## Background
We rent robots to restaurants, and build and service the fleet ourselves. Customers ask for a waiter robot: a friendly human figure that follows a floor route from the kitchen to a table with food and drinks on a tray, says that it has arrived, and returns.

## Goals
- Carry 5 kg on a tray with a flat area of at least 350 x 250 mm and its rim 850 to 1,000 mm above the floor. The front edge sinks no more than 8 mm.
- The tray lifts off by hand for washing, and the kitchen learns when it has been cleared.
- Travel at 0.2 to 0.4 m/s, for 9 hours on a charge.
- Turn the head 40 degrees to each side.
- Stop for people and chairs in its path.
- Anyone on either side can stop it. Releasing that stop must not restart it.
- One technician changes the battery or the drive electronics on site, with the figure standing.

## Constraints
- 50 robots a year, at a build cost of about EUR 6,000 each, with EUR 100,000 for tooling in all.
- Height 1,550 mm, width at most 650 mm, mass 30 kg. It turns on the spot within a circle 1,100 mm across.
- With a full tray it crosses floor strips 5 mm high and ramps of 1:12, and stays up when someone pushes the head with 20 N.
- Indoor floors, spilt drinks, daily wiping.
- Our sites have magnetic guide tape 30 mm wide, 125 kHz tags at the tables, and 24 V chargers with two-pin GX16 plugs.
- The maker is a small plastics and metal workshop. It can't lay up glass fibre, and its deburring drum takes pieces up to 300 mm long.

**Design reasoning**

**What the tray asks of the figure**

The robot will weigh 33 kg by my estimate, 38 kg with a full tray, so 373 N on the floor. The tray hangs well ahead of the body. I estimate that 5 kg on it moves the centre of mass from 36 to 70 mm ahead of the dome's centre, at a height of 564 mm. That shift decides the base.

**1. Two drive wheels between two castors**

A single castor saves parts but fails. The drive wheels stand 30 mm ahead of the dome's centre. With only a rear castor, the loaded robot falls forward. With only a front castor, the empty one has 6 mm in hand. So there is one castor at each end, on the centre line, and the wheels between them let it turn on the spot.

Four rigid supports would lift the drive wheels off an uneven floor, and sprung castors would let a tall figure nod. I fix the castors and spring the drive wheels.

**2. One sprung frame for both wheels**

Two milled motor blocks and a 30 x 12 mm cross bar make one frame, stiff against twist, so the figure can't roll freely. It trails from pivots 120 mm ahead of the axles.

- Each spring is 9 mm shorter than free, at 11.4 N/mm: 103 N. At the wheels the pair gives 2 x 103 x 70/120 = 120 N, and the frame's own weight brings this to about 150 N.
- Where a 1:12 ramp begins or ends, the wheels must move 204 x 249/453/12 = 9.3 mm. They can rise 11 and fall 13 mm.
- Thrust at the floor acts 60 mm below the pivots, so half of it presses the wheels down as the robot drives ahead.

**3. Motors sized by the floor strip**

The ramp takes 373/12 = 31 N, or 0.93 N m per 120 mm wheel, against 2 N m steady. The strip is harder: a 63 mm castor bearing about 154 N needs at most 154 x 0.64 = 99 N to climb 5 mm. Two motors at their 3.4 N m limit push with 113 N. At 0.4 m/s the wheels turn at 64 rpm, and the gear motors run free at 110.

Each wheel has its own axle in two 6001 bearings. The tread's middle lies between them, and the motor's shaft only turns the axle.

**4. Arms that don't move**

Powered arms would have to hold 49 N x 0.289 m = 14 N m all shift, besides their own weight, for a tray that only has to stay level. Fixed arms save the motors, their cost and their draw.

The arms are welded 20 x 20 x 1.5 mm steel tube. With 5 kg over one front cup, an arm bears about 19 N m. At its bolt holes the section modulus is about 320 mm³, so the stress is 60 MPa, against a yield of 235. Welded sleeves keep the bolts from crushing the tube.

The tray's rear rim stands a few millimetres from the belly, because every millimetre ahead costs stability. Its load twists the yoke between the wrists and the waist plate, so both are 8 mm thick.

**5. A tray that weighs itself**

A 30 kg single-point load cell under the tray tells when it has been cleared. The spider, a plate whose arms carry the cups, stands 2 mm above the bow that holds the cell. The bow is meant to stop it before the cell is overloaded, which is to be tested. The tray rests on six cups. Only the front two seal, each with a release tab within reach of the lifter's hands. The other four are vented.

**6. A steel frame inside light shells**

Self-supporting shells would suit glass fibre, which this workshop can't lay up. Injection moulds for a torso or pelvis would use up the tooling money at 50 a year. So steel carries the load: two 30 x 30 mm posts in the legs, a waist plate, a spine and a shoulder beam. The shells only cover it.

Closed shells are rotomoulded in nylon and open ones vacuum formed, from 17 simple tools. Nylon swells, and the leg stack is 693 mm tall, so 0.7 % is 5 mm. Foam pads under the shins press the stack up against the waist plate and take up 5 mm either way.

**7. A head on its own bearings**

A 20 N push at the ears shouldn't bend a servo's output shaft. Two 6001 bearings take it instead: 20 N x 116 mm over 8 mm between their centres is 290 N each. The servo only turns the head. About 0.02 kg m² brought to 120 degrees/s in 0.2 s takes 0.2 N m, and it is rated at 1.

**8. Stopping and seeing**

A latching button on each outer calf, 314 mm up, can be worked by a foot or a palm. That is low for someone who stands, so a second one sits on each outer thigh, 735 mm up, within reach of a hand. The thigh is round there, and a nut would touch it only along an edge, so a flat boss seats the button. All four lie in series with the relay coils. The circuit holds itself, so a released button starts nothing. Four infrared sensors in the skirt, an ultrasonic pair at each knee and a probe on each calf watch the surroundings.

**9. Power and cables**

A 24 V, 18 Ah pack holds 432 Wh, which lasts 12 hours at my budget of 36 W. With 15 Ah it would be 10, and only 9 with the brakes that the motors still need. Its 35 cells hold 3.6 Ah each instead of 3, so the case stays the same. Power runs up the left leg and signals up the right, behind the posts. The load cell's lead runs through the right arm and unplugs at the yoke. The leads to the rear hatch hang in loops, so the hatch can be laid aside.

**Making**

- Rotomoulded PA6, 3 mm: shins, thighs, pelvis, torso, arms. It wants round edges and even walls; openings are routed afterwards.
- Vacuum-formed ABS: skirt, dome, hatches, pack cover, head halves, tray. It wants draft: 3 degrees on the skirt, 30 on the tray's walls. The face window is formed acrylic.
- Sintered PA12: ears, hands, shoulder housings and sensor pods, whose undercuts would need costly tools.
- Frame: sawn tube and laser-cut plate, welded and powder coated.
- Chassis, deck, cross bar and yoke are longer than 300 mm, so their edges are broken by milling.
- Motor blocks, pivot blocks, axles, bearing housings and neck shaft: milled or turned. Motors, castors, bearings, sensors and battery are bought.

**Assembly**

1. Drive frame, castors and floor sensors under the chassis; then battery tray, pillars, deck and posts.
2. Skirt and dome from above; then shins, thighs and pelvis over the posts.
3. Waist plate with spine, sealant at ankles and skirt, torso, shoulder beam, neck.
4. Arms, tray carrier, tray, head.
5. Drive board through the front hatchway, battery through the rear; then covers.

For service, each hatch has four screws. The drive board's two screws are reached through holes in the deck, and the battery strap's two stand behind it.

**Check against the brief**

- 5 kg: to be tested. The arms are worked out; welds and carrier need a proof load.
- Tray: met, about 389 x 289 mm flat, rim at 944 mm.
- Sinking: to be tested. I estimate 6.6 mm with the load on the front third.
- Washing: met; the tray lifts off its cups. Clearing: to be tested; the load cell senses it, but the radio has to report it to the kitchen.
- Speed: met on the level, though a site with ramps gets no more than 0.2 m/s; to be tested on the ramp.
- 9 hours: to be tested; 12 by the power budget, and 432/40 = 10.8 with the brakes, so the pack may lose a sixth to wear.
- Head: met, 45 degrees each way.
- Stopping for obstacles: missed. The sensors are to be tested, and there is no bumper. One must be added to the stop circuit, reaching so far beyond the tray that the robot stops before the tray strikes whoever the sensors miss. The turning circle leaves it (1,100 - 945)/2 = 77 mm. Braking relieves the drive wheels by half its force, so at a grip of 0.5 they hold back 150 x 0.5/1.25 = 60 N: from 0.4 m/s the loaded robot runs on 51 mm on the level, but 38 x 0.4²/2/(60 - 31) = 105 mm down a 1:12 ramp. So on a site with ramps the controller is set to 0.2 m/s throughout, which takes 26 mm. At the ramp's foot it takes more, since the wheels hang 9.3 mm low there and press with only about 78 N; how much is to be worked out, and the time that switch and relays need comes on top. How to carry the bumper so that it neither loads the cell nor hinders lifting the tray is to be worked out.
- Stop: there are two buttons on each side, 314 and 735 mm up, and releasing one restarts nothing. Whether anyone can reach them is to be tested. On a ramp the need is missed: there the stopped robot creeps on until its motors have brakes.
- Service with the figure standing: met; the battery, 180 mm wide, and the drive board, 170 mm, pass hatchways at least 216 mm wide there.
- Cost: not costed. Fixed arms, simple shell tools and bought drives serve it, but quotes for 50 a year must show about EUR 6,000 a robot, and at most EUR 100,000 for all tools, before release.
- Height: met, about 1,545 mm. Width: met, 586 mm over the shoulders. Turning circle: met, 945 mm at the tray's corners; the bumper must stay within 1,100 mm.
- Mass: missed, about 33 kg. Chassis windows, a narrow waist plate and thin tube keep it from being worse. Brakes and bumper will add to it, and an aluminium chassis would save only about 3 kg and make it tip sooner: may it weigh more than 30 kg?
- Strips and ramps: to be tested. Force and travel suffice, but the strip needs a grip of about 0.5.
- 20 N push: to be tested on a level floor. By the estimated centre of mass the loaded robot tips at 373 x 0.118/1.43 = 31 N, or at about 25 N with all 5 kg over one front cup, and somewhat sooner as the drive springs give. Facing down a 1:12 ramp, the centre of mass moves 564/12 = 47 mm ahead and the two figures fall to about 22 and 17 N before the springs give: missed there. The front castor and the nose must move ahead until 20 N is held there too; how far is to be worked out, since a longer base needs more wheel travel. The model that follows doesn't yet have castor and nose moved ahead, the bumper or the brakes, and all of them must be in it before release.
- Spills: to be tested. Hatch gaskets and ankle sealant close the dome. Between dome and skirt is a gap of 0.5 to 1.1 mm, through which a drink would run on to the chassis, so a bead of the same sealant, 4.5 mm wide, covers it. Daily wiping: to be tested with the sites' cleaners on paint, bare ABS tray and acrylic window, which alcohol can craze.
- Charger: the two-pin GX16 socket fits the plug. The pack, seven cells in series, charges to 29.4 V: do the sites' chargers end there, and with which polarity? If the voltage doesn't suit it, pack or chargers must change; if only the polarity doesn't, the socket's leads are swapped. Tape and tags: to be tested; the tape sensor hangs 20 mm above the floor and the tag reader 33. Saying that it has arrived: to be tested amid a restaurant's noise; each ear holds a 1 W loudspeaker.

The diamond of supports is the weak side: over a front edge the loaded robot stands to 12 degrees at most. It also has no holding brake, so on a slope it creeps when switched off or stopped by a button. Each motor needs a brake that a spring closes when the current is cut, good for twice the 0.93 N m that the ramp asks at the wheel. Held open, the pair may draw 4 W on average, which makes 40 W with the budget's 36. Until then, standing safely on a slope is missed. The motors' plugs are only 69 mm apart, and their cables run between them, so how the brakes fit in there is to be worked out.

design.py (build123d, millimetres) builds the pieces and their assembly, and ends with product, the parts list, where each made piece names the folder of its shop programs. Part 1 of 4:

FILE: design.py
"""Tray-carrying waiter robot: a hollow figure on a steel frame, on a base with two sprung drive wheels between two castors. It faces +y."""
import math
from bisect import bisect
from functools import cache
from itertools import accumulate

from build123d import *


# ---------------------------------------------------------------- skin
WALL = 3  # rotomoulded and formed shells
COVER = 2.6  # dome hatches, formed from 3 mm sheet
TRAY_WALL = 3.7  # formed from 4 mm sheet
TRIM = 2  # sintered nylon trim
GAP = 0.5  # between neighbouring shells
BOND = 0.1  # glue line
REACH = 300  # how far a through cut runs

SKIRT_R, SKIRT_LOW, SKIRT_TOP, SKIRT_EDGE, SKIRT_DRAFT = 269, 34, 113, 14, 3
NOSE_Y, NOSE_CORNER, FACET_ANGLE = 322, 36, 26  # the facets leave the round part at this angle from +x
EYE_Z, EYE_PITCH, EYE_SIZE = 59, 20, (12, 10)  # windows of the infrared rangers
EYE_X = 59  # on the nose
POD_ALONG, POD_Z, POD_NOTCH, POD_PLUG, POD_LIP = 153, 67, (50, 40), (56, 46), 5  # the notch in each facet, from which a ranger looks ahead
DOME_R, DOME_Z, DOME_LOW = 248, 61, 110
HATCH_TILT = 30  # a hatch is seen square from this far above level
HATCH_CORNERS = [(174, 117), (143, 243), (100, 259), (45, 286)]  # x, z on the dome
PANEL_CORNERS = [(152, 108), (143, 183), (129, 198), (119, 256)]  # a hatch's raised middle, between its screwed flanges
PANEL_RISE, PANEL_DRAFT = 2, 25
HATCHWAY_CORNERS = [(130, 128), (108, 238), (30, 279)]
GASKET, GASKET_LAND = (6, 3), 1.5  # foam tape under the raised middle, squeezed by 30 %
HATCH_SCREWS = [(42, 15), (47, 43)]  # bearing from the centre line, elevation
KEY_ELEVATION, SOCKET_ELEVATION = 40, 27
PULL_ELEVATION, PULL_LENGTH, PULL_R, PULL_DEPTH = 58, 22, 9, 3.5  # the rear hatch's finger hollow
KEY_HOLE, SOCKET_HOLE = 19, 16
KEY_BOSS_R, KEY_BOSS_RISE, KEY_BOSS_SLOPE, KEY_BOSS_BLEND = 15.5, 5.5, 45, 3  # the round boss under the key switch

LEG_X, LEG_Y, LEG_MID = 99, 30, 25  # the posts, and the legs' widest line
DECK_TOP, KNEE_Z, WAIST_Z = 198, 528, 908
# Foam pads press the bonded legs up against the waist plate, and take up 5 either way of their shrinkage and swelling
ANKLE_Z, ANKLE_PAD, ANKLE_PAD_X = DECK_TOP + 17, (20, 40, 25), 52
ANKLE_GAP, ANKLE_BLEND = 1.5, 5  # the shins pass through the dome, and a fillet of sealant closes the gap
SKIRT_BEAD = (4.5, 3.5)  # width and height of the sealant over the gap between skirt and dome
HIP_Z, HIP_SLOPE, CROTCH_Z = 686, 40, 703  # the hip faces meet on the centre line at HIP_Z
# Rows: place along the limb, first and last across, first and last in depth, fullness (2 is an ellipse)
SHIN = [(185, 37, 161, -38, 86, 2.1), (250, 31, 167, -55, 95, 2.1), (300, 25, 173, -66, 100, 2.1), (360, 22, 176, -70, 102, 2.1),
        (410, 22, 176, -66, 102, 2.1), (450, 25, 173, -58, 107, 2.1), (494, 30, 168, -48, 114, 2.1), (501, 35, 163, -40, 112, 2.1),
        (508, 36, 162, -39, 112, 2.1), (540, 36, 162, -39, 115, 2.1)]  # the calf steps in to the groove under the thigh
THIGH = [(515, 31, 167, -46, 117, 2.15), (560, 28, 170, -52, 116, 2.15), (600, 24, 174, -60, 115, 2.15), (650, 17, 180, -70, 113, 2.15),
         (700, 13, 184, -76, 112, 2.15), (750, 13, 184, -78, 110, 2.15), (800, 16, 181, -76, 105, 2.15), (860, 26, 172, -64, 92, 2.15)]
PELVIS = [(695, -150, 150, -18, 52, 2.3), (715, -152, 152, -50, 74, 2.3), (742, -153, 153, -76, 90, 2.3), (780, -154, 154, -95, 101, 2.3),
          (820, -155, 155, -104, 106, 2.3), (860, -156, 156, -106, 108, 2.3), (920, -156, 156, -102, 109, 2.3)]
CALF_BEARING, CALF_FITTINGS = 39, [(377, 22), (343, 6), (314, 22)]  # height and barrel of probe, lamp and stop button
PROBE_HEAD, STOP_HEAD = (32, 3.5), (25, 2.5)  # hexagons: across flats, height
# Each fitting's nut: across flats, thickness, and how far behind the head it meets the hollow wall
CALF_NUTS = [(25, 3, 4.2), (10, 3, 3.25), (25, 3, 4.2)]
HIP_STOP_Z, HIP_BOSS = 735, (36, 1)  # a second stop button on each thigh, within reach of a hand, and its flat boss: diameter, height
BEZEL_TOP, BUTTON_TOP, BUTTON_STROKE = 5, 9, 2.5  # the button stays proud of its bezel, so that a palm or a foot works it
KNEE_EYE_Z, KNEE_EYE_PITCH, KNEE_WINDOW = 511, 26, (51, 23)
HIP_SCOOP = (165, 715, 128, 7)  # centre x and z, radius, depth
BELT_Z, BELT_WIDTH, BELT_RISE = (859, 891), 18, 3
BODY_MID = 6  # widest line of pelvis and torso
TORSO = [(885, -155, 155, -101, 106, 2.3), (960, -155, 155, -99, 116, 2.4), (1020, -160, 160, -100, 127, 2.5), (1080, -172, 172, -99, 133, 2.7),
         (1130, -176, 176, -97, 134, 2.8), (1180, -175, 175, -92, 129, 2.8), (1214, -172, 172, -85, 116, 2.7), (1232, -165, 165, -80, 105, 2.6),
         (1246, -147, 147, -74, 93, 2.4), (1260, -113, 113, -66, 78, 2.2), (1272, -70, 70, -57, 60, 2), (1279, -44, 44, -44, 44, 2)]
PACK_HALF, PACK_LOW, PACK_TOP, PACK_BACK, PACK_SEAM = 133, 936, 1252, -129, 1057
PACK_TAPER, PACK_EDGE, PACK_SIDE = 22, 40, 60  # its lower sides lean in; its edge falls PACK_SIDE over PACK_EDGE
PACK_COVER = [(139, PACK_SEAM), (139, 1030), (113, 966), (84, 936)]
GRIP_HALF, GRIP_TOP = 72, 1097  # outline of the finger grip over the seam
PACK_SCREWS, WAIST_SCREWS = ((74, 1044), (130, 1044)), ((74, 922), (117, 922))  # x, z
BIB_HALF, BIB_LOW, BIB_RISE = 50, 1150, 3  # raised panel under the throat
VENT_X, VENT_Z, VENT_R = 80, 1174, 31  # arcs of slots in the chest
CREASE_RISE = 0.8  # the step round each shoulder; y, z of its line
CREASE = [(6, 1258), (60, 1250), (95, 1220), (108, 1160), (94, 1100), (64, 1070), (6, 1060), (-43, 1070), (-66, 1100), (-75, 1160), (-69, 1220),
          (-44, 1250)]

SHOULDER_X, SHOULDER_Y, SHOULDER_Z, ARM_PITCH = 241, 6, 1160, 9
SHOULDER = [(-66, -69, 69, -69, 69, 2), (-41, -69, 69, -67, 66, 2.1), (-16, -68, 68, -57, 61, 2.6), (4, -66, 66, -53, 56, 3.2),
            (24, -63, 63, -47, 49, 3.6), (39, -58, 58, -35, 37, 3.8), (48, -53, 53, -20, 22, 3.8), (52, -47, 47, -8, 10, 3.8)]  # outward from the arm's axis
SHOULDER_IN, SHOULDER_SCREWS = -58, [(-46, 56), (-10, 51), (-46, -57)]
SCREW_WELL, WELL_LIP = 6, 1.2  # each screw's well opens in a notch, so that the skin over it ends on a land
BARREL_R, BARREL_HALF, STUB_LENGTH, STUB_SEAM = 49, 43.5, 88, 0.8
ARM_R, ARM_LENGTH, ELBOW_R = 39.5, 216, 43
ELBOW_Y = SHOULDER_Y - ARM_LENGTH * math.sin(math.radians(ARM_PITCH))
ELBOW_Z = SHOULDER_Z - ARM_LENGTH * math.cos(math.radians(ARM_PITCH))
WRIST_Y = 138
FOREARM = [(-47, -9, 9, -9, 9, 2), (-42, -23, 23, -23, 23, 2), (-32, -35.5, 35.5, -35.5, 35.5, 2), (-17, -44.5, 44.5, -45, 44.5, 2),
           (0, -47.5, 47.5, -49, 47.5, 2),
           (38, -46, 46, -52, 38, 2), (78, -43, 43, -58, 28, 2), (128, -38, 38, -61, 14, 2), (180, -31, 31, -62, 1, 2)]  # forward from the elbow
PALM = [(-6, -24, 24, -35, 14, 2), (18, -26, 24, -37, 13, 2.1), (45, -34, 25, -41, 1, 2.4), (70, -38, 26, -40, -10, 2.8),
        (82, -33, 21, -35, -16, 2.8)]  # forward from the wrist bolt
PALM_ROLL = 24  # the palm faces up and inward
FINGERS = [[(19, 68, -25), (20, 105, -27), (19, 128, -21), (18, 144, -12)], [(2, 68, -26), (3, 108, -29), (3, 133, -23), (3, 150, -14)],
           [(-14, 68, -26), (-14, 106, -29), (-13, 129, -24), (-12, 145, -16)], [(-30, 66, -25), (-30, 98, -28), (-29, 116, -25), (-28, 130, -19)],
           [(13, 28, -10), (22, 46, -1), (22, 58, 11), (20, 68, 21)]]  # knuckles of each finger, and of the thumb
FINGER_R = (7.6, 7.3, 6.8, 6.2)

NECK_R, NECK_LOW, NECK_TOP, NECK_OPENING = 50, 1262, 1330, 122
HEAD_Z = 1430  # the ears' axis
HEAD = [(-139.4, -7, 7, -7, 7, 2.1), (-138.5, -19, 19, -19, 19, 2.2), (-134, -41, 41, -40, 42, 2.3), (-122, -65, 65, -64, 68, 2.5),
        (-100, -85, 85, -88, 90, 2.7), (-70, -98, 98, -104, 101, 2.9),
        (-35, -106, 106, -115, 104, 3.1), (0, -109, 109, -121.5, 106.5, 3.2), (35, -106.5, 106.5, -119, 102, 3.2), (65, -102.5, 102.5, -116, 91, 3.2),
        (86, -97, 97, -112, 73, 3.2), (98, -86, 86, -101, 52, 3.2), (105, -60, 60, -78, 28, 3), (107.6, -30, 30, -51, 6, 2.7),
        (108, -10, 10, -32, -12, 2.3)]  # back to front
FACE = [(81, 19), (79, -55), (37, -58), (30, -88)]  # right half of the window: x, z from the ears' axis
JAW, JAW_SLOPE, JAW_DRAFT = (107, -81), 37, 5  # the facets under the ears begin at this x and z
CROWN_FRONT, CROWN_BACK, CROWN_RISE, CROWN_RIDGE = 22, -102, 2, 13
EAR_R, EAR_X, RIM_R, RIM_X = 50, 126, 64, 118
RIM_BACK, RIM_HOLE, RIM_HOLE_AT = -19, 5, (112, -57)  # the rim's ends, and x, z of the hole in the lower one
# Corners in y and z, from the ears' axis
WING = [(2, 63), (-96, 66), (-86, 50), (-52, 48), (-52, 45), (-83, 45), (-74, 31), (-50, 30), (-50, 27), (-71, 26), (-62, 14), (-30, 4), (2, 4)]
WING_WEB = [(-40, 58), (-90.5, 58), (-66, 18), (-40, 18)]  # joins the feathers
EAR_SCOOP, GRILLE_AT, SKULL_GRILLE_Z = (-48, -42), (14, 6), 26
GRILLE_ARCS = [(67, 6, 21, 40), (76, 6, 22, 36), (85, 5, 26, 26)]  # round the scoop: radius, holes, first angle, sweep
EAR_SCREWS = [(-11, -56), (11, 56)]  # the lower one pins the skull, the upper one the mask
EAR_PEGS, EAR_PEG_D = [(y, -z) for y, z in EAR_SCREWS], 6  # a second pin in each half
CROWN_SCREWS = [(-30, -50), (30, -50)]  # sunk in its top

TRAY_SIZE, TRAY_CORNER, TRAY_RIM, TRAY_DEPTH, TRAY_SLOPE = (450, 350), 65, 17, 19, 30
TRAY_Y, TRAY_Z = 295, 925

# ---------------------------------------------------------------- base
CLEAR = {3: 3.4, 4: 4.5, 5: 5.5, 6: 6.6, 8: 9}  # clearance holes
PITCH = {3: 0.5, 4: 0.7, 5: 0.8, 6: 1, 8: 1.25}  # a hole of one of these sizes is tapped
CLINCH = {3: (4.2, 6.3, 1.5), 4: (5.4, 7.9, 2), 5: (6.4, 8.7, 2), 6: (8.7, 11, 4)}  # shank, body, height
RIVET_HOLE, RIVET_HEAD = 6, 1  # blind rivet nut M4
TAPPING_PILOT, PLASTIC_PILOT = 3.4, 2.2  # for ST4.2 in the tubes, and ST2.9 in nylon
PLATE, CHASSIS, CHASSIS_TOP, CHASSIS_INSET, LEAD_IN = 5, 4, 99, 14, 0.5
EDGE_BREAK = 0.3  # milled round both faces of chassis, cross bar and yoke, which are too long to tumble
CHASSIS_LOW, DECK_LOW = CHASSIS_TOP - CHASSIS, DECK_TOP - PLATE
# The deck roofs the drive board, and has a hole over each of its two screws; the battery leaves through the bay in its rear edge
DECK_R, DECK_FRONT, DECK_REAR, DECK_BAY, DRIVER_HOLE = 194, 170, -140, (196, 36), 12
PILLARS = [(x, y) for x in (-135, 135) for y in (-100, 100)]
# The figure stands rigidly on its two castors, so it can't pitch. The drive wheels ride under the posts on one sprung frame, which is stiff
# against twist, so it can't roll
WHEEL_R, WHEEL_WIDTH, TRACK, DRIVE_Y = 60, 30, 420, LEG_Y
# A drive unit is drawn along z from the gearbox's face, with y up
MOTOR_X, MOTOR_D, MOTOR_PILOT, MOTOR_PCD, MOTOR_SHAFT, MOTOR_SHAFT_END = 170, 42, 25, 32, 8, 22  # 42 mm planetary gear motor
BLOCK_BACK, BLOCK_WEB, BLOCK_FRONT, BLOCK_R, BLOCK_SHANK = -8, 6, 10, 31.5, 36
SPIGOT_D, HOUSING_PCD, HOUSING_FLANGE = 46, 55, 5
AXLE_D, BEARING_D, BEARING_W = 12, 28, 8  # 6001
CLIP_GROOVE, SHAFT_GROOVE = (29.4, 1.3), (11.5, 1.1)  # DIN 472 28 x 1.2 and DIN 471 12 x 1
BEARING_AT, HUB_AT, HUB_LENGTH = 29, 49, 18
KEY, KEY_AT, KEY_SEAT = (10, 4), 57, 3.5  # DIN 6885 A 4 x 4 x 10
MOTOR_KEY, MOTOR_KEY_AT, MOTOR_KEY_SEAT = (12, 3), 14, 2.2  # DIN 6885 A 3 x 3 x 12, on which the axle is free to slide
CASTORS_Y, CASTOR_HEIGHT, CASTOR_PLATE, CASTOR_HOLES = (258, -195), 85, 60, 48
CASTOR_R, CASTOR_WIDTH, CASTOR_TRAIL = 31.5, 25, 24
# The drive frame is the two motor blocks and a cross bar that is let into them. It trails from two pivots, so that driving ahead presses the wheels
# down. Two springs on the bar load them with 150 N, about half the robot's weight. They rise 11 and fall 13; the ends of a 1:12 ramp take 9.3
PIVOT_AT, CROSS_AT = 120, 50  # ahead of the axles
CROSS_BAR, CROSS_SEAT, CROSS_PLAY, CROSS_SCREWS, CROSS_THREAD = (30, 12), 3, 0.1, 18, (6, 17)
PIVOT_Y, CROSS_Y, CROSS_HALF = DRIVE_Y + PIVOT_AT, DRIVE_Y + CROSS_AT, MOTOR_X + BLOCK_BACK + CROSS_SEAT
PIVOT_PIN, BUSH = (8, 22), (10, 10, 15)  # ISO 2338 8 x 22, in a flanged bush 8 x 10 x 10
PIVOT_FACE, PIVOT_BLOCK, PIVOT_BORE_DEPTH, PIVOT_SCREWS = MOTOR_X + BLOCK_FRONT + 1.2, (40, 46, 16), 11, 26
SPRING_X, SPRING_D, SPRING_WIRE, SPRING_COILS, SPRING_FREE, SPRING_POCKET = 110, 20, 2.5, 6.5, 42, (21, 4)
GUIDE, GUIDE_HOLE, GUIDE_WASHER = (10, 60), 13, 2  # ISO 7379 10 x 60
BUFFER, BUFFER_GRIP, BUMP_STOP = (20, 8), 0.4, (15, 12.6, 10)  # a rubber washer under the bar, and a tapered rubber foot over each block
BUFFER_LOW = CHASSIS_LOW - GUIDE[1] + GUIDE_WASHER
SPRING_LOW = WHEEL_R + CROSS_BAR[1] / 2 - SPRING_POCKET[1]
SPRING_FITTED = CHASSIS_LOW - SPRING_LOW
# The tray has two screws of its own. The strap's two stand behind the deck, where a straight driver reaches them through the rear hatchway
BATTERY, BATTERY_Y, STRAP_X, STRAP_WIDTH, STRAP_Y, STRAP_SCREW_Y, TRAY_SCREW_Y = (180, 100, 70), -112, 100, 40, -140, -153, -75
BOARD, BOARD_MARGIN, BOARD_HOLE, STANDOFF, LONG_STANDOFF = 1.6, 5, 3.2, 10, 50
DRIVE_BOARD, DRIVE_BOARD_Y = (170, 120), 102
TAPE_BAR, TAPE_BAR_Y, TAG_READER, TAG_READER_Y, SENSOR_MARGIN = (160, 25, 25), 180, (70, 60, 12), 133, 7
SKIRT_TABS, FACET_TAB_AT, NOSE_TAB_X, TAB = (248, 292), 14, 98, 3  # angles from +x, the pairs behind the facets and the nose, and their thickness
BOARD_PROPS = [(22, -56), (0, 56)]  # under the drive board's rows of plugs
CABLE_WINDOW, MOTOR_WINDOW_Y = (108, 190), 18
WHEEL_WINDOW, HUB_WINDOW = (WHEEL_WIDTH + 8, 2 * WHEEL_R - 2), (44, 56)
# x, y and size: for the motors' and the sensors' cables, and to save weight
CHASSIS_WINDOWS = [(0, -1, 240, 68), *((s * CABLE_WINDOW[0], CABLE_WINDOW[1], 36, 60) for s in (1, -1)),
                   *((s * 185, -85, 60, 88) for s in (1, -1)), (0, -92, 170, 84), (0, 88, 170, 56)]

# ---------------------------------------------------------------- frame
TUBE_WALL, TUBE_CORNER, PLUG = 1.5, 3, 8
HEAVY_PLATE = 8  # waist plate and yoke, which the tray's load twists
# Corners of the waist plate's right half: from the spine back to the lugs, and from the post to the spine
WAIST_REAR, WAIST_FRONT = [(22, -25), (70, -12), (106, -18), (106, -54), (58, -76)], [(120, 48), (70, 48), (15, 25)]
POST, FOOT, FOOT_HOLES, VENT_HOLE = 30, 76, 56, 12
CABLE_HOLE, CABLE_OFFSET, LEG_WAY, LEG_WAY_Y = 16, 29, 20, -22  # each way passes the plugs of its leads
POST_LOW, HIP_HOLE = DECK_TOP + PLATE, 72
BEAM, BEAM_Y = (20, 40), -4
BEAM_LOW, BEAM_TOP, BEAM_HALF = SHOULDER_Z - BEAM[1] / 2, SHOULDER_Z + BEAM[1] / 2, SHOULDER_X + 14
BEAM_BOLT_X, ARM_BOLT_PITCH = 35, 22
SPINE_LOW, SPINE_TOP = WAIST_Z + HEAVY_PLATE, BEAM_LOW - PLUG
LUG, LUG_GAP = (18, 24), 0.4
MAIN_BOARD, MAIN_BOARD_Z, CARRIER = (130, 100), 986, 3
ARM_TUBE, WRIST_Z = 20, 930
ARM_TUBE_Y, ARM_TUBE_LOW = BEAM_Y - BEAM[0] / 2 - ARM_TUBE / 2, WRIST_Z - ARM_TUBE / 2
WRIST_SCREW_Z, WRIST_CABLE_Z, WRIST_CABLE_HOLE = 913, 900, 10
COLLAR_D, COLLAR_X, COLLAR_GROOVE, COLLAR_SCREW_X, COLLAR_WALL = 80, 164, 72, 196, 2.5
ELBOW_CAP_D, ELBOW_CAP_BODY, DISC_D, DISC_SEAT = 44, 38, 27, 61
DISC_RECESS, DISC_FLOOR = DISC_D + 0.8, 3.5
PEG_D, PEG_LENGTH, PEG_SCREW_AT = 20, 16, 10
YOKE_LOW, YOKE_BAR, YOKE_END, SPIDER_PLATE = 866, 30, 27, 6
YOKE_FACE = WRIST_Y + HEAVY_PLATE
BOW_HALF, BOW_FRONT, BOW_HOLE_IN = 90, 372, 12
CELL, CELL_Y, CELL_HOLES, CELL_PLATE = (30, 130, 22), 297, (15, 106), (50, 36)  # single-point load cell
CUPS, CUP_VENT = [(x, y) for y in (390, 246, 186) for x in (118, -118)], 2.5  # only the front pair seals; the others are vented
CELL_TOP, CELL_SPACER = YOKE_LOW + PLATE + CELL[2], (34, 24)
SPIDER_Z = CELL_TOP + PLATE  # 2 above the bow, which stops it before the cell is overloaded
SPIDER_TOP = SPIDER_Z + SPIDER_PLATE
CLIP_EYE = 5  # height of a cable clip's eye
NECK_DISC, NECK_POST_PITCH, NECK_FLANGE_Z, NECK_FLANGE, NECK_CABLE_Y, NECK_CABLE_HOLE = 93.6, 56, 1320, 8, -33, 14
NECK_FOOT_TOP = BEAM_TOP + PLATE
SERVO_Z, SERVO_HOLES = NECK_FOOT_TOP + LONG_STANDOFF, [(x, y) for x in (-5, 5) for y in (14.65, -34.85)]  # standard servo case
NECK_BEARING_Z, NECK_SHAFT_LOW, COUPLER_Z, COUPLER_SCREW_Z, HEAD_SEAT, HEAD_HOLES = 1306, 1255, 1247, 1262, 1338, 22
CHEEK_X, LAMP_Y, LAMP_Z, FACE_BOARD, LAMP_HOLES = 80, 50, -28, (140, 90), (44, 64)

# Turned pieces: where each begins along its axis, then its steps as (diameter, end)
EDGE = 0.4
PILLAR, PILLAR_THREAD = (0, (16, DECK_LOW - CHASSIS_TOP)), (6, 14)
NECK_POST, NECK_POST_THREAD = (0, (10, NECK_FLANGE_Z - NECK_FOOT_TOP)), (5, 13)
CASTOR_SPACER = (0, (12, CHASSIS_LOW - CASTOR_HEIGHT))
HUB_SPACER = (BEARING_AT + 2 * BEARING_W, (16, HUB_AT))
SLEEVE_D, WELD_CHAMFER = 10, 1  # welded through the tubes and dressed flush, so that screws can't crush them
SHORT_SLEEVE, LONG_SLEEVE = (0, (SLEEVE_D, BEAM[0])), (0, (SLEEVE_D, BEAM[1]))
WRIST_PEG = (0, (PEG_D, PEG_LENGTH))
AXLE, AXLE_BORE_END, AXLE_THREAD = (7, (20, 26), (16, BEARING_AT), (AXLE_D, HUB_AT + HUB_LENGTH - 0.5)), MOTOR_SHAFT_END + 1, (5, 13)
HOUSING = (BLOCK_WEB + 0.5, (SPIGOT_D - 0.06, BLOCK_FRONT), (2 * BLOCK_R, BLOCK_FRONT + HOUSING_FLANGE), (SPIGOT_D, 24), (36, HUB_AT - 0.5))
HOUSING_BORE = (HOUSING[0], (41, 20), (24, BEARING_AT), (BEARING_D, HUB_AT - 0.5))
NECK_HOUSING = (NECK_BEARING_Z - 3, (36, NECK_FLANGE_Z), (NECK_DISC, NECK_FLANGE_Z + NECK_FLANGE))
NECK_BORE = (NECK_HOUSING[0], (24, NECK_BEARING_Z), (BEARING_D, NECK_FLANGE_Z + NECK_FLANGE))
NECK_SHAFT = (NECK_SHAFT_LOW, (7.97, NECK_SHAFT_LOW + 16), (AXLE_D, NECK_BEARING_Z + 2 * BEARING_W), (16, HEAD_SEAT - 6), (40, HEAD_SEAT))
ELBOW_CAP, ELBOW_CAP_SEAT = (ARM_TUBE / 2, (16, 32), (ELBOW_CAP_BODY, ARM_R + 0.1), (ELBOW_CAP_D, ARM_R + 4)), 14
ELBOW_DISH = [(17.5, ARM_R + 4), (13, ARM_R - 2)]  # radius at its mouth and at its floor
SHOULDER_DISC = (-3.4, (10, 0), (DISC_D, 3))

# Bent strips: the sheet's middle line in x and z, its thickness and width, and holes as (leg, along it, across, diameter)
BEND_R = {2: 2, 2.5: 2.5, 3: 4, 4: 5}  # inside, by thickness
BRACKET_R = DOME_R - WALL - 0.6 - 1.25  # middle of a dome bracket's tab


def on_dome(elevation, along=0):
    """A point of a dome bracket's tab, up the slope from its screw."""
    c, s = math.cos(math.radians(elevation)), math.sin(math.radians(elevation))
    return BRACKET_R * c - along * s, DOME_Z + BRACKET_R * s + along * c


def grid(width, depth, x=0, y=0):
    """The corners of a rectangle about x, y."""
    return [(x + i * width / 2, y + k * depth / 2) for i in (-1, 1) for k in (-1, 1)]


LOW_FOOT_R, HIGH_FOOT_R, TAB_FOOT_R = 218, 160, 230
LOW_HEEL = (CHASSIS_TOP + 1.25 - on_dome(HATCH_SCREWS[0][1])[1]) / math.cos(math.radians(HATCH_SCREWS[0][1]))
HIGH_KNEE = on_dome(HATCH_SCREWS[1][1], -13)
TAB_R = SKIRT_R - WALL - 0.3 - TAB / 2 - (CHASSIS_TOP + TAB / 2 - SKIRT_LOW) * math.tan(math.radians(SKIRT_DRAFT))
RANGER_HOLES, RANGER_EAR, RANGER_DEPTH = 37, 1.5, 13.5  # GP2Y0A21
RANGER_BACK, RANGER_FOOT = 20, [(-16, -6), (-16, 6)]  # a nose ranger's back lies this far inside the skirt's outline
STRAP_TOP, STRAP_SIDE, TRAY_LIP = CHASSIS_TOP + 2 + BATTERY[2] + 1, BATTERY[0] / 2 + 1.3, BATTERY[1] / 2 + 1.3
HEAD_FLOOR = HEAD_SEAT + 1 - HEAD_Z
STRIPS = {
    "low_bracket": ([(LOW_FOOT_R - 8, CHASSIS_TOP + 1.25), on_dome(HATCH_SCREWS[0][1], LOW_HEEL), on_dome(HATCH_SCREWS[0][1], 8)], 2.5, 16,
                    [(0, 8, 0, CLEAR[4]), (1, -LOW_HEEL, 0, CLINCH[4][0])]),
    "high_bracket": ([(HIGH_FOOT_R - 8, DECK_TOP + 1.25), (HIGH_KNEE[0], DECK_TOP + 1.25), HIGH_KNEE, on_dome(HATCH_SCREWS[1][1], 8)], 2.5, 16,
                     [(0, 8, 0, CLEAR[4]), (2, 13, 0, CLINCH[4][0])]),
    "skirt_tab": ([(TAB_FOOT_R - 8, CHASSIS_TOP + TAB / 2), (TAB_R, CHASSIS_TOP + TAB / 2),
                   (TAB_R + 30 * math.tan(math.radians(SKIRT_DRAFT)), CHASSIS_TOP + TAB / 2 - 30)], TAB, 24, [(0, 8, 0, CLINCH[4][0])]),
    "ranger_bracket": ([(-25, CHASSIS_LOW - 1), (-1, CHASSIS_LOW - 1), (-1, 34)], 2, 24,
                       [*((0, 25 + x, y, CLEAR[4]) for x, y in RANGER_FOOT),
                        *((1, CHASSIS_LOW - 1 - EYE_Z + z, 0, CLINCH[3][0]) for z in (-RANGER_HOLES / 2, RANGER_HOLES / 2))]),
    "battery_tray": ([(-TRAY_LIP, CHASSIS_TOP + 16), (-TRAY_LIP, CHASSIS_TOP + 1), (TRAY_LIP, CHASSIS_TOP + 1), (TRAY_LIP, CHASSIS_TOP + 16)], 2,
                     2 * STRAP_X + 20,
                     [(1, TRAY_LIP + y - BATTERY_Y, x, CLEAR[4]) for x in (-STRAP_X, STRAP_X) for y in (STRAP_SCREW_Y, TRAY_SCREW_Y)]),
    "battery_strap": ([(-STRAP_X - 9, CHASSIS_TOP + 3), (-STRAP_SIDE, CHASSIS_TOP + 3), (-STRAP_SIDE, STRAP_TOP), (STRAP_SIDE, STRAP_TOP),
                       (STRAP_SIDE, CHASSIS_TOP + 3), (STRAP_X + 9, CHASSIS_TOP + 3)], 2, STRAP_WIDTH,
                      [(0, 9, STRAP_SCREW_Y - STRAP_Y, CLEAR[4]), (4, STRAP_X - STRAP_SIDE, STRAP_SCREW_Y - STRAP_Y, CLEAR[4])]),
    "bow": ([(-BOW_HALF, YOKE_FACE), (-BOW_HALF, BOW_FRONT), (BOW_HALF, BOW_FRONT), (BOW_HALF, YOKE_FACE)], 4, YOKE_BAR,
            [(1, along, 0, CLEAR[3]) for along in (BOW_HOLE_IN, 2 * BOW_HALF - BOW_HOLE_IN)]),
    "head_bracket": ([(1 - CHEEK_X, 68), (1 - CHEEK_X, HEAD_FLOOR), (CHEEK_X - 1, HEAD_FLOOR), (CHEEK_X - 1, 68)], 2, 44,
                     [*((0, 68 - z, y, CLINCH[4][0]) for y, z in EAR_SCREWS), *((2, z - HEAD_FLOOR, y, CLINCH[4][0]) for y, z in EAR_SCREWS),
                      *((1, CHEEK_X - 1 + x, y, CLEAR[4]) for x, y in grid(HEAD_HOLES, HEAD_HOLES))]),
    "lamp_bracket": ([(-20, HEAD_FLOOR + 2), (LAMP_Y - 1, HEAD_FLOOR + 2), (LAMP_Y - 1, LAMP_Z + 40)], 2, 60,
                     [*((0, 20 + x, y, CLEAR[4]) for x, y in grid(HEAD_HOLES, HEAD_HOLES)),
                      *((1, z - HEAD_FLOOR - 2, y, CLINCH[3][0]) for y, z in grid(*LAMP_HOLES, 0, LAMP_Z))]),
}

# Where each cable plugs into its board
DRIVE_PLUGS = {"battery": (-64, -51), "charger": (-48, -49.5), "key": (-33, -51), "left motor": (2, -51), "right motor": (42, -51),
               "power": (-78, -32), "link": (78, -32),
               **{f"{side} {name}": (x, y) for side, x in (("left", -78), ("right", 78))
                  for name, y in (("stop", -10), ("lamp", 4), ("calf", 17), ("knee", 32), ("hip", 45))},
               "left facet": (-64, 53), "left nose": (-50, 53), "tape": (-30, 53), "tag": (34, 53), "right nose": (50, 53), "right facet": (64, 53)}
MAIN_PLUGS = {"power": (-44, -43), "link": (44, -43), "cell": (58, 12), "servo": (24, 43), "face": (8, 43), "right ear": (-8, 43),
              "left ear": (-24, 43)}
FACE_PLUG = (-58, -38)


# ---------------------------------------------------------------- sculpted bodies
def sin(angle):
    return math.sin(math.radians(angle))


def cos(angle):
    return math.cos(math.radians(angle))


def tan(angle):
    return math.tan(math.radians(angle))


def ease(t):
    """Rises smoothly from 0 to 1 as t does."""
    t = min(max(t, 0), 1)
    return t * t * (3 - 2 * t)


def least(values, blend):
    """The least of the values, with the corner between them rounded."""
    low = min(values)
    return low - blend * math.log(sum(math.exp((low - v) / blend) for v in values))


def even(rows, step):
    """Rows at even steps, on curves that pass through the given ones and never overshoot them."""
    steps = [math.hypot(b[0] - a[0], max(abs(v - u) for u, v in zip(a[1:5], b[1:5]))) for a, b in zip(rows, rows[1:])]
    rates = [[(v - u) / h for u, v in zip(a, b)] for a, b, h in zip(rows, rows[1:], steps)]
    slopes = [rates[0], *([2 * p * q / (p + q) if p * q > 0 else 0 for p, q in zip(a, b)] for a, b in zip(rates, rates[1:])), rates[-1]]
    ends, count, out = [0, *accumulate(steps)], round(sum(steps) / step), []
    for s in (ends[-1] * i / count for i in range(count + 1)):
        k = min(bisect(ends, s), len(steps)) - 1
        t, h = (s - ends[k]) / steps[k], steps[k]
        out.append([(1 + 2 * t) * (1 - t) ** 2 * a + t * (1 - t) ** 2 * h * p + t * t * (3 - 2 * t) * b + t * t * (t - 1) * h * q
                    for a, b, p, q in zip(rows[k], rows[k + 1], slopes[k], slopes[k + 1])])
    return out


def ring(row, count, mid=None, sculpt=None):
    """Evenly spaced points round one section. mid: its widest line; sculpt moves each point, for scoops and ribs."""
    z, x0, x1, y0, y1, n = row
    mid, fine = (y0 + y1) / 2 if mid is None else mid, []
    for k in range(721):
        c, s = cos(90 + k / 2), sin(90 + k / 2)
        reach = (abs(c) ** n + abs(s) ** n) ** (-1 / n)
        x, y = (x0 + x1) / 2 + (x1 - x0) / 2 * c * reach, mid + (y1 - mid if s > 0 else mid - y0) * s * reach
        fine.append(sculpt(x, y, z) if sculpt else (x, y))
    run = [0, *accumulate(math.dist(a, b) for a, b in zip(fine, fine[1:]))]
    spots = [(bisect(run, s := run[-1] * (k + 0.5) / count) - 1, s) for k in range(count)]
    return [Vector(*(a + (b - a) * (s - run[i]) / (run[i + 1] - run[i]) for a, b in zip(fine[i], fine[i + 1])), z) for i, s in spots]


def body(rows, inset=0, mid=None, sculpt=None, step=14, count=32, at=Plane.XY, start=0):
    """A smooth solid through rows along the z of `at`. With inset: the room inside a wall of that thickness. start: each section's first point."""
    rings = [(points := ring(row, count, mid, sculpt))[start:] + points[:start] for row in even(rows, step)]
    last, sections = len(rings) - 1, []
    for i, points in enumerate(rings):
        below, above = rings[max(i - 1, 0)], rings[min(i + 1, last)]
        points = [p - (points[(j + 1) % count] - points[j - 1]).cross(above[j] - below[j]).normalized() * inset for j, p in enumerate(points)]
        if i in (0, last):
            level = sum(p.Z for p in points) / count
            points = [Vector(p.X, p.Y, level) for p in points]
        sections.append(Wire(Edge.make_spline([at.from_local_coords(p) for p in points], periodic=True, parameters=list(range(count + 1)))))
    return Solid.make_loft(sections)


FORWARD = Plane((0, 0, 0), x_dir=(-1, 0, 0), z_dir=(0, 1, 0))  # sections across y, their depth upward
OUTWARD = Plane.YZ  # sections across x
HIP_FACE = Plane((0, 0, HIP_Z), x_dir=(0, 1, 0), z_dir=(-sin(HIP_SLOPE), 0, cos(HIP_SLOPE)))


def closed(solid, low, high, inset, radius):
    """A limb between two planes, with round edges at its ends."""
    with BuildPart() as limb:
        add(solid)
        if low:
            split(bisect_by=low.offset(inset), keep=Keep.TOP)
        if high:
            split(bisect_by=high.offset(-inset), keep=Keep.BOTTOM)
        ends = [face for face in limb.faces().filter_by(GeomType.PLANE) for end in (low, high)
                if end and abs(end.to_local_coords(face.center()).Z) < inset + 0.1]
        fillet([edge for face in ends for edge in face.edges()], radius - inset)
    return limb.part


@cache
def shin_body(inset=0):
    return closed(body(SHIN, inset, LEG_MID, step=4, start=16), Plane.XY.offset(ANKLE_Z), Plane.XY.offset(KNEE_Z), inset, 4)


@cache
def thigh_body(inset=0):
    return closed(body(THIGH, inset, LEG_MID, step=20), Plane.XY.offset(KNEE_Z), HIP_FACE, inset, 5)


def pelvis_relief(x, y, z):
    """Scoops round the hips, and two belt ribs that fade out across the back."""
    cx, cz, radius, depth = HIP_SCOOP
    scoop = depth * ease((radius + 12 - math.hypot(abs(x) - cx, z - cz)) / 28)
    belt = BELT_RISE * sum(ease(1 - 2 * abs(z - level) / BELT_WIDTH) for level in BELT_Z) * ease((y + 75) / 30)
    way = Vector(x / 2.2, y - BODY_MID).normalized() * (belt - scoop)
    return x + way.X, y + way.Y


@cache
def pelvis_body(inset=0):
    with BuildPart() as pelvis:
        add(body(PELVIS, inset, BODY_MID, pelvis_relief, step=4, count=84))
        with BuildSketch(Plane.XZ):
            hip, top = HIP_Z + (BOND + inset) / cos(HIP_SLOPE), WAIST_Z - inset
            crotch = (CROTCH_Z + inset - hip) / tan(HIP_SLOPE), CROTCH_Z + inset
            Polygon(*both_sides([crotch, (200, hip + 200 * tan(HIP_SLOPE)), (200, top)]), align=None)
        extrude(amount=200, both=True, mode=Mode.INTERSECT)
    return pelvis.part


def torso_relief(x, y, z):
    """The bib on the chest, and the pack, blended into the back."""
    if y > BODY_MID:
        return x, y + BIB_RISE * ease(least([BIB_HALF - abs(x), z - BIB_LOW], 6) / 16 + 0.5) * ease((1265 - z) / 30)
    lean = (PACK_HALF - abs(x)) * cos(PACK_TAPER) + (z - PACK_SEAM + 7) * sin(PACK_TAPER)
    inside = least([least([PACK_HALF - abs(x), PACK_TOP - z], 12), z - PACK_LOW, lean], 7)
    pack = PACK_BACK + PACK_SIDE * max(1 - inside / PACK_EDGE, 0) ** 3 + 14 * ease((PACK_SEAM - z) / 130)
    return x, least([y, pack], 6)


@cache
def torso_body(inset=0):
    return body(TORSO, inset, BODY_MID, torso_relief, step=9, count=90)


@cache
def creased_body(inset=0):
    """The torso, with each shoulder a step proud of the chest and the back."""
    line = [Vector(p) for p in CREASE]
    middle = sum(line, Vector()) / len(line)
    with BuildPart() as shoulders:
        with BuildSketch(Plane.YZ.offset(-REACH)):
            with BuildLine():
                Spline(*(p + (middle - p).normalized() * inset for p in line), periodic=True)
            make_face()
        extrude(amount=2 * REACH)
        add(body(TORSO, inset - CREASE_RISE, BODY_MID, step=9, count=60), mode=Mode.INTERSECT)
    return torso_body(inset) + shoulders.part


def jaw_facets(x, z, y):
    return x, -least([-z, (JAW[0] - abs(x)) * tan(JAW_SLOPE) - JAW[1] - abs(y) * tan(JAW_DRAFT)], 2)


def crest(x, z, y):
    """An arched ridge that grows toward the back of the head."""
    return x, z + CROWN_RIDGE * ease((50 - y) / 160) * ease(z / 80) * cos(min(abs(x) * 1.15, 90)) ** 1.5


@cache
def head_body(inset=0, sculpt=jaw_facets):
    return body(HEAD, inset, sculpt=sculpt, step=10, count=52, at=FORWARD)


@cache
def forearm_body(inset=0):
    return closed(body(FOREARM, inset, step=9, count=24, at=FORWARD), None, FORWARD.offset(WRIST_Y - RIVET_HEAD - ELBOW_Y), inset, 5)


@cache
def shoulder_body(inset=0):
    return body(SHOULDER, inset, step=8, count=40, at=OUTWARD)


@cache
def upper_arm_body(inset=0):
    """About the elbow, along z."""
    with BuildPart() as arm:
        with BuildSketch(Plane.XZ) as half:
            Circle(ELBOW_R - inset)
            Rectangle(2 * (ARM_R - inset), ARM_LENGTH - STUB_LENGTH - inset, align=(Align.CENTER, Align.MIN))
            split(bisect_by=Plane.YZ)
            outer = half.vertices().filter_by(lambda v: v.X > 30).sort_by(Axis.Y)
            fillet(outer[-1], 4 - inset)
            fillet(half.vertices().filter_by(lambda v: v.X > 30 and 10 < v.Y < 25), 12 + inset)
        revolve(axis=Axis.Z)
    return arm.part


def both_sides(half):
    """A closed outline from the corners of its right half."""
    return [*half, *((-x, y) for x, y in reversed(half))]


def skirt_outline(inset):
    """Round behind, two facets and a flat nose in front."""
    r, nose = SKIRT_R - inset, NOSE_Y - inset
    start, corner = (r * cos(FACET_ANGLE), r * sin(FACET_ANGLE)), ((r - nose * sin(FACET_ANGLE)) / cos(FACET_ANGLE), nose)
    with BuildSketch() as outline:
        with BuildLine():
            front = FilletPolyline(*both_sides([start, corner]), radius=NOSE_CORNER - inset)
            ThreePointArc(front @ 1, (0, -r), front @ 0)
        make_face()
    return outline.sketch


@cache
def skirt_body(inset=0, low=SKIRT_LOW):
    with BuildPart() as skirt:
        with BuildSketch(Plane.XY.offset(low)):
            add(skirt_outline(inset + (low - SKIRT_LOW) * tan(SKIRT_DRAFT)))
        extrude(amount=SKIRT_TOP - inset - low, dir=(0, 0, 1), taper=SKIRT_DRAFT)
        fillet(skirt.faces().sort_by(Axis.Z)[-1].edges(), SKIRT_EDGE - inset)
    return skirt.part


# ---------------------------------------------------------------- openings: each lies on the floor of its cut and faces outward
def laid(plane, corners=None, radius=0, d=0, size=None, grow=0):
    """An outline on a plane: corners rounded by radius, a circle of diameter d, or a rounded rectangle of that size."""
    with BuildSketch(plane) as outline:
        if corners:
            Polygon(*corners, align=None)
            if radius:
                fillet(outline.vertices(), radius)
        elif d:
            Circle(d / 2)
        else:
            RectangleRounded(*size, radius)
        if grow:
            offset(amount=grow)
    face = outline.sketch.face()
    return face if face.normal_at().dot(plane.z_dir) > 0 else -face


def facing(way, at=(0, 0, 0)):
    """A plane through a point that faces that way, with its x level."""
    way = Vector(way).normalized()
    return Plane(at, x_dir=(1, 0, 0) if abs(way.Z) > 0.999 else Vector(0, 0, 1).cross(way), z_dir=way)


def spot(solid, start, way):
    """The plane that touches a body where a ray from inside leaves it."""
    point, normal = max(solid.find_intersection_points(Axis(start, way)), key=lambda hit: hit[0].dot(Vector(way)))
    return facing(normal if normal.dot(Vector(way)) > 0 else -normal, point)


def drill(plane, d, depth=8):
    """A hole square to a shell, from outside."""
    add(Solid.make_cylinder(d / 2, depth + 3, plane.offset(-depth)), mode=Mode.SUBTRACT)


def cut(openings, reach=REACH):
    extrude(list(openings), amount=reach, mode=Mode.SUBTRACT)


UP, DOWN, AHEAD, BEHIND, RIGHT, LEFT = (0, 0, 1), (0, 0, -1), (0, 1, 0), (0, -1, 0), (1, 0, 0), (-1, 0, 0)


# ---------------------------------------------------------------- skirt and dome
NOSE_EYES = [facing(AHEAD, (side * EYE_X, NOSE_Y, 0)) for side in (1, -1)]


def pod_seat(side):
    """The middle of a notch, on its facet; x points toward the nose."""
    normal, along = Vector(side * cos(FACET_ANGLE), sin(FACET_ANGLE)), Vector(-side * sin(FACET_ANGLE), cos(FACET_ANGLE))
    at = normal * (SKIRT_R - (POD_Z - SKIRT_LOW) * tan(SKIRT_DRAFT)) + along * POD_ALONG + Vector(0, 0, POD_Z)
    return Plane(at, x_dir=along, z_dir=normal + Vector(0, 0, tan(SKIRT_DRAFT)))


def skirt_openings():
    eyes = [laid(facing(AHEAD, p.origin + Vector(0, -8, EYE_Z + z)), size=EYE_SIZE, radius=2.5) for p in NOSE_EYES
            for z in (-EYE_PITCH / 2, EYE_PITCH / 2)]
    pods = [laid(facing((side * cos(FACET_ANGLE), sin(FACET_ANGLE), 0), pod_seat(side).origin).offset(-8), size=POD_PLUG, radius=3.5, grow=0.4)
            for side in SIDES]
    return [laid(facing(UP, (0, 0, SKIRT_TOP - 5)), d=2 * math.sqrt(DOME_R ** 2 - (DOME_LOW - DOME_Z) ** 2) + 2 * GAP), *eyes, *pods]


def make_skirt():
    with BuildPart() as skirt:
        add(skirt_body())
        add(skirt_body(WALL, SKIRT_LOW - 5), mode=Mode.SUBTRACT)
        cut(skirt_openings(), 20)
    return skirt.part


POD_WALL = POD_NOTCH[0] * sin(FACET_ANGLE)  # width of the notch's wall that faces ahead
POD_EYE = Plane((POD_WALL / 2 * sin(FACET_ANGLE) - POD_NOTCH[0] / 2, 0, -POD_WALL / 2 * cos(FACET_ANGLE)), x_dir=AHEAD,
                z_dir=(cos(FACET_ANGLE), 0, sin(FACET_ANGLE)))
POD_RANGER = POD_EYE.offset(-TRIM - GAP - RANGER_DEPTH)


@cache
def make_ranger_pod():
    """Turned over, it serves the other facet. The notch would lock a formed skirt on its tool, so it is bonded in from behind"""
    length, height = POD_NOTCH
    with BuildSketch(Plane.XZ) as notch:
        Polygon((-length / 2, 0), (POD_WALL * sin(FACET_ANGLE) - length / 2, -POD_WALL * cos(FACET_ANGLE)), (length / 2, 0), align=None)
    with BuildPart() as pod:
        extrude(offset(notch.sketch, TRIM, mode=Mode.PRIVATE), amount=height / 2 + TRIM, both=True)
        split(bisect_by=Plane.XY.offset(-WALL), keep=Keep.BOTTOM)
        extrude(laid(Plane.XY, size=POD_PLUG, radius=3.5), amount=-WALL - TRIM)
        extrude(laid(Plane.XY.offset(-WALL - BOND), size=POD_PLUG, radius=3.5, grow=POD_LIP), amount=-TRIM)
        extrude(notch.sketch, amount=height / 2, both=True, mode=Mode.SUBTRACT)
        with BuildSketch(POD_EYE):
            with GridLocations(EYE_PITCH, 0, 2, 1):
                RectangleRounded(*EYE_SIZE, 2.5, rotation=90)
        extrude(amount=-TRIM - GAP, mode=Mode.SUBTRACT)
        with Locations(POD_RANGER.offset(RANGER_EAR)), GridLocations(RANGER_HOLES, 0, 2, 1):  # bosses for the ranger's ears
            Cylinder(3.4, RANGER_DEPTH - RANGER_EAR + GAP + 1, align=(Align.CENTER, Align.CENTER, Align.MIN))
            Cylinder(PLASTIC_PILOT / 2, 20, mode=Mode.SUBTRACT)
    return pod.part


def dome_spot(bearing, elevation, end, radius=DOME_R):
    """A plane on the dome. end: 1 at the front, -1 at the back."""
    way = Vector(sin(bearing) * cos(elevation), end * cos(bearing) * cos(elevation), sin(elevation))
    return facing(way, Vector(0, 0, DOME_Z) + way * radius)


def hatch_screws(end, radius=DOME_R):
    return [dome_spot(side * bearing, elevation, end, radius) for bearing, elevation in HATCH_SCREWS for side in (1, -1)]


def dome_point(x, z, end):
    return Vector(x, end * math.sqrt(DOME_R ** 2 - x * x - (z - DOME_Z) ** 2), z)


def hatch_point(x, z, end):
    """A point of the dome as seen square to a hatch."""
    seen = dome_spot(0, HATCH_TILT, end, 0).to_local_coords(dome_point(x, z, end))
    return abs(seen.X), seen.Y


def hatch_outline(corners, end):
    with BuildSketch(dome_spot(0, HATCH_TILT, end, 100)) as outline:
        with BuildLine():
            sides = Polyline(*both_sides([hatch_point(x, z, end) for x, z in corners]))
            ThreePointArc(sides @ 1, hatch_point(0, corners[0][1], end), sides @ 0)
        make_face()
        fillet(outline.vertices(), 12)
    return outline.sketch.face()


@cache
def ankle_line():
    """Where the right shin passes through the dome: each point, and the way up the shin from it."""
    rings, edge = [ring(row, 36, LEG_MID) for row in even(SHIN, 2)[:90]], []
    for line in zip(*rings):
        out = [(p - Vector(0, 0, DOME_Z)).length - DOME_R for p in line]
        k = bisect(out, 0)
        edge.append((line[k - 1] + (line[k] - line[k - 1]) * (out[k - 1] / (out[k - 1] - out[k])), line[k] - line[k - 1]))
    return [(p, way, (edge[(j + 1) % len(edge)][0] - edge[j - 1][0]).normalized()) for j, (p, way) in enumerate(edge)]


def ankle_opening(side):
    edge = [p + along.cross(Vector(UP)).normalized() * ANKLE_GAP for p, _, along in ankle_line()]
    face = Face(Wire(Edge.make_spline([(side * p.X, p.Y, DECK_TOP) for p in edge], periodic=True)))
    return face if face.normal_at().Z > 0 else -face

@cache
def make_right_ankle_seal():
    """The blend from shin to dome."""
    sections = []
    for p, way, along in ankle_line():
        normal = (p - Vector(0, 0, DOME_Z)).normalized()
        rise, spread = (way - along * way.dot(along)).normalized() * ANKLE_BLEND, along.cross(normal).normalized() * ANKLE_BLEND
        corners = p + spread, p - rise * 0.15, p + rise
        sections.append(Wire([Edge.make_three_point_arc(corners[2], p + (rise + spread) * 0.36, corners[0]), Edge.make_line(*corners[:2]),
                              Edge.make_line(*corners[1:])]))
    with BuildPart() as seal:
        half = len(sections) // 2
        add([Solid.make_loft(sections[:half + 1]), Solid.make_loft([*sections[half:], sections[0]])])
    return seal.part


def make_left_ankle_seal():
    return mirror(make_right_ankle_seal(), Plane.YZ)


def make_skirt_seal():
    """A bead on the skirt's top, against the dome."""
    width, height = SKIRT_BEAD
    low, high = (math.sqrt((DOME_R + BOND) ** 2 - (z - DOME_Z) ** 2) for z in (SKIRT_TOP, SKIRT_TOP + height))
    return round_part((low, SKIRT_TOP), (low + width, SKIRT_TOP), (high, SKIRT_TOP + height))


def dome_openings():
    return [ankle_opening(1), ankle_opening(-1), hatch_outline(HATCHWAY_CORNERS, 1), hatch_outline(HATCHWAY_CORNERS, -1)]


def ball(radius):
    return Solid.make_sphere(radius, Plane.XY.offset(DOME_Z))


def make_dome():
    with BuildPart() as dome:
        add(ball(DOME_R))
        add(ball(DOME_R - WALL), mode=Mode.SUBTRACT)
        split(bisect_by=Plane.XY.offset(DOME_LOW))
        cut(dome_openings())
        for plane in hatch_screws(1) + hatch_screws(-1):
            drill(plane, CLEAR[4])
    return dome.part


HATCH_R = DOME_R + BOND + COVER
PANEL_R = HATCH_R + PANEL_RISE
KEY_PLANE, SOCKET_PLANE = dome_spot(0, KEY_ELEVATION, -1, PANEL_R + KEY_BOSS_RISE), dome_spot(0, SOCKET_ELEVATION, -1, PANEL_R)


def hatch_holes(end):
    fittings = [(KEY_PLANE, KEY_HOLE + 0.5), (SOCKET_PLANE, SOCKET_HOLE + 0.5)]
    return [(plane, CLEAR[4]) for plane in hatch_screws(end, HATCH_R)] + (fittings if end < 0 else [])


@cache
def hatch_body(end, inset=0):
    """All that lies under a hatch's outside, or with inset, under its inside."""
    with BuildPart() as pull:
        with BuildSketch(dome_spot(0, PULL_ELEVATION, -1, PANEL_R - PULL_DEPTH + PULL_R)) as half:
            SlotCenterToCenter(PULL_LENGTH, 2 * (PULL_R + inset))
            split(bisect_by=Plane.XZ)
        revolve(axis=Axis(half.workplanes[0].origin, RIGHT))
    with BuildPart() as solid:
        add(ball(PANEL_R - inset))
        for side in SIDES:
            square, out = dome_spot(0, HATCH_TILT, end, 0), Vector(side, 0, 0)
            ramp = Plane(square.origin, out * cos(PANEL_DRAFT) + square.z_dir * sin(PANEL_DRAFT),
                         square.z_dir * cos(PANEL_DRAFT) - out * sin(PANEL_DRAFT))
            edge = sorted((tuple(ramp.to_local_coords(dome_point(side * x, z, end)))[:2] for x, z in PANEL_CORNERS), key=lambda p: -p[1])
            flange = [*edge, (edge[-1][0], -REACH), (REACH, -REACH), (REACH, REACH), (edge[0][0], REACH)]
            extrude(laid(ramp, flange, 10, grow=inset), amount=REACH, mode=Mode.SUBTRACT)
        add(ball(HATCH_R - inset))
        if end < 0:
            add(pull.part, mode=Mode.SUBTRACT)
            top, height = KEY_BOSS_R - inset * tan(KEY_BOSS_SLOPE / 2), 2 * KEY_BOSS_RISE
            add(Solid.make_cone(top + height / tan(KEY_BOSS_SLOPE), top, height, KEY_PLANE.offset(-inset - height)))
            for k, radius in enumerate((KEY_BOSS_BLEND + inset, KEY_BOSS_BLEND - inset)):
                cone = solid.faces().filter_by(GeomType.CONE)[0]
                fillet(cone.edges().filter_by(GeomType.LINE, reverse=True).group_by(Axis(KEY_PLANE.origin, KEY_PLANE.z_dir), tol_digits=1)[k], radius)
    return solid.part


@cache
def hatch(end):
    with BuildPart() as cover:
        extrude(hatch_outline(HATCH_CORNERS, end), amount=REACH)
        add(hatch_body(end), mode=Mode.INTERSECT)
        add(hatch_body(end, COVER), mode=Mode.SUBTRACT)
        for plane, d in hatch_holes(end):
            drill(plane, d)
    return cover.part


@cache
def make_hatch_gasket():
    """Round the front hatchway."""
    way = hatch_outline(HATCHWAY_CORNERS, 1)
    with BuildPart() as gasket:
        for grow, mode in ((GASKET_LAND + GASKET[0], Mode.ADD), (GASKET_LAND, Mode.SUBTRACT)):
            extrude(Face(way.outer_wire().offset_2d(grow)), amount=REACH, dir=way.normal_at(), mode=mode)
        add(ball(PANEL_R - COVER), mode=Mode.INTERSECT)
        add(ball(PANEL_R - COVER - GASKET[1]), mode=Mode.SUBTRACT)
    return gasket.part


def make_front_hatch():
    return hatch(1)


def make_rear_hatch():
    return hatch(-1)


# ---------------------------------------------------------------- legs and pelvis
def post_openings(z, way, side=1):
    """A square that locates an end wall on its post, and the cable way behind it."""
    return [laid(facing(way, (side * LEG_X, LEG_Y, z)), size=(POST + 0.6, POST + 0.6), radius=TUBE_CORNER + 0.3),
            laid(facing(way, (side * LEG_X, LEG_Y - CABLE_OFFSET, z)), d=CABLE_HOLE + 3)]


def hip_opening(side, up):
    """Round the post and the cables, in a hip face. up: 1 in a thigh, -1 in the pelvis."""
    normal = Vector(-side * sin(HIP_SLOPE), 0, cos(HIP_SLOPE)) * up
    return laid(facing(normal, Vector(side * LEG_X, LEG_Y - 10, HIP_Z + LEG_X * tan(HIP_SLOPE)) - normal * 5), d=HIP_HOLE)


def shin_openings():
    with BuildSketch(facing(DOWN, (LEG_X, LEG_Y, ANKLE_Z + 5))) as foot:  # clears the post's foot and the cable way behind it
        RectangleRounded(FOOT + 4, FOOT + 4, 10)
        with Locations((0, LEG_Y - LEG_WAY_Y - 6)):
            Circle(LEG_WAY / 2 + 8)
    return [foot.sketch.face(), *post_openings(KNEE_Z - 5, UP), laid(facing(AHEAD, (LEG_X, 90, KNEE_EYE_Z)), size=KNEE_WINDOW, radius=3.5)]


@cache
def calf_spots():
    return [spot(shin_body(), (LEG_X, LEG_MID, z), (cos(CALF_BEARING), sin(CALF_BEARING), 0)) for z, _ in CALF_FITTINGS]


@cache
def make_right_shin():
    with BuildPart() as shin:
        add(shin_body())
        add(shin_body(WALL), mode=Mode.SUBTRACT)
        cut(shin_openings(), 40)
        for plane, (_, d) in zip(calf_spots(), CALF_FITTINGS):
            drill(plane, d + 0.5)
    return shin.part


def make_left_shin():
    return mirror(make_right_shin(), Plane.YZ)


@cache
def hip_spot():
    """The top of the hip button's boss."""
    return spot(thigh_body(), (LEG_X, LEG_MID, HIP_STOP_Z), RIGHT).offset(HIP_BOSS[1])


def thigh_openings():
    return [*post_openings(KNEE_Z + 5, DOWN), hip_opening(1, 1)]


@cache
def make_right_thigh():
    with BuildPart() as thigh:
        add(thigh_body())
        add(Solid.make_cylinder(HIP_BOSS[0] / 2, 6, hip_spot().offset(-6)))
        add(thigh_body(WALL), mode=Mode.SUBTRACT)
        add(Solid.make_cylinder(HIP_BOSS[0] / 2 - WALL, 7, hip_spot().offset(-WALL - 7)), mode=Mode.SUBTRACT)  # the boss is hollow behind
        cut(thigh_openings(), 10)
        drill(hip_spot(), CALF_FITTINGS[2][1] + 0.5)
    return thigh.part


def make_left_thigh():
    return mirror(make_right_thigh(), Plane.YZ)


def pelvis_openings():
    return [*post_openings(WAIST_Z - 5, UP), *post_openings(WAIST_Z - 5, UP, -1), hip_opening(1, -1), hip_opening(-1, -1)]


def make_pelvis():
    with BuildPart() as pelvis:
        add(pelvis_body())
        add(pelvis_body(WALL), mode=Mode.SUBTRACT)
        cut(pelvis_openings(), 10)
    return pelvis.part


KNEE_SENSOR_Y = 106  # front of the ultrasonic module's board


@cache
def make_knee_insert():
    """Centred on its leg, so that it serves both."""
    with BuildPart() as insert:
        with BuildSketch(Plane.XZ.offset(-80)):
            Polygon(*both_sides([(35, KNEE_EYE_Z - 15), (29, KNEE_EYE_Z + 15)]), align=None)
        extrude(amount=-50)
        with Locations((0, 40, KNEE_EYE_Z)):
            Cylinder(80, 40, mode=Mode.INTERSECT)
        add(Pos(-LEG_X, 2 * BOND, 0) * shin_body(), mode=Mode.SUBTRACT)
        with BuildSketch(Plane.XZ.offset(-KNEE_SENSOR_Y)):  # the plug that enters the shin and carries the module
            with Locations((0, KNEE_EYE_Z)):
                RectangleRounded(KNEE_WINDOW[0] - 0.6, KNEE_WINDOW[1] - 0.6, 3.2)
        extrude(amount=-9.5)
        with Locations(*(facing(AHEAD, (x, 110, KNEE_EYE_Z)) for x in (-KNEE_EYE_PITCH / 2, KNEE_EYE_PITCH / 2))):
            Cylinder(8.15, 40, mode=Mode.SUBTRACT)
    return insert.part


# ---------------------------------------------------------------- torso
def pack_outline(grow=0):
    return laid(facing(BEHIND, (0, -20, 0)), both_sides(PACK_COVER), 6, grow=grow)


@cache
def back_spots(places):
    return [spot(torso_body(), (side * x, 0, z), BEHIND) for x, z in places for side in (1, -1)]


def waist_spots():
    return [facing((p.z_dir.X, p.z_dir.Y, 0), p.origin) for p in back_spots(WAIST_SCREWS)]


def torso_openings():
    neck = laid(facing(UP, (0, 0, NECK_LOW - 10)), d=2 * (NECK_R + GAP))
    arms = [laid(facing((side, 0, 0), (side * 150, SHOULDER_Y, SHOULDER_Z)), d=COLLAR_D + 2 * GAP) for side in (1, -1)]
    with BuildSketch(facing(AHEAD, (0, 90, VENT_Z))) as vents:
        for x, first in ((-VENT_X, -90), (VENT_X, 45)):
            with Locations((x, 0)), PolarLocations(VENT_R, 6, first, 225, endpoint=True):
                SlotOverall(15, 3.2, rotation=90)
    return [neck, *arms, pack_outline(GAP), *vents.sketch.faces()]
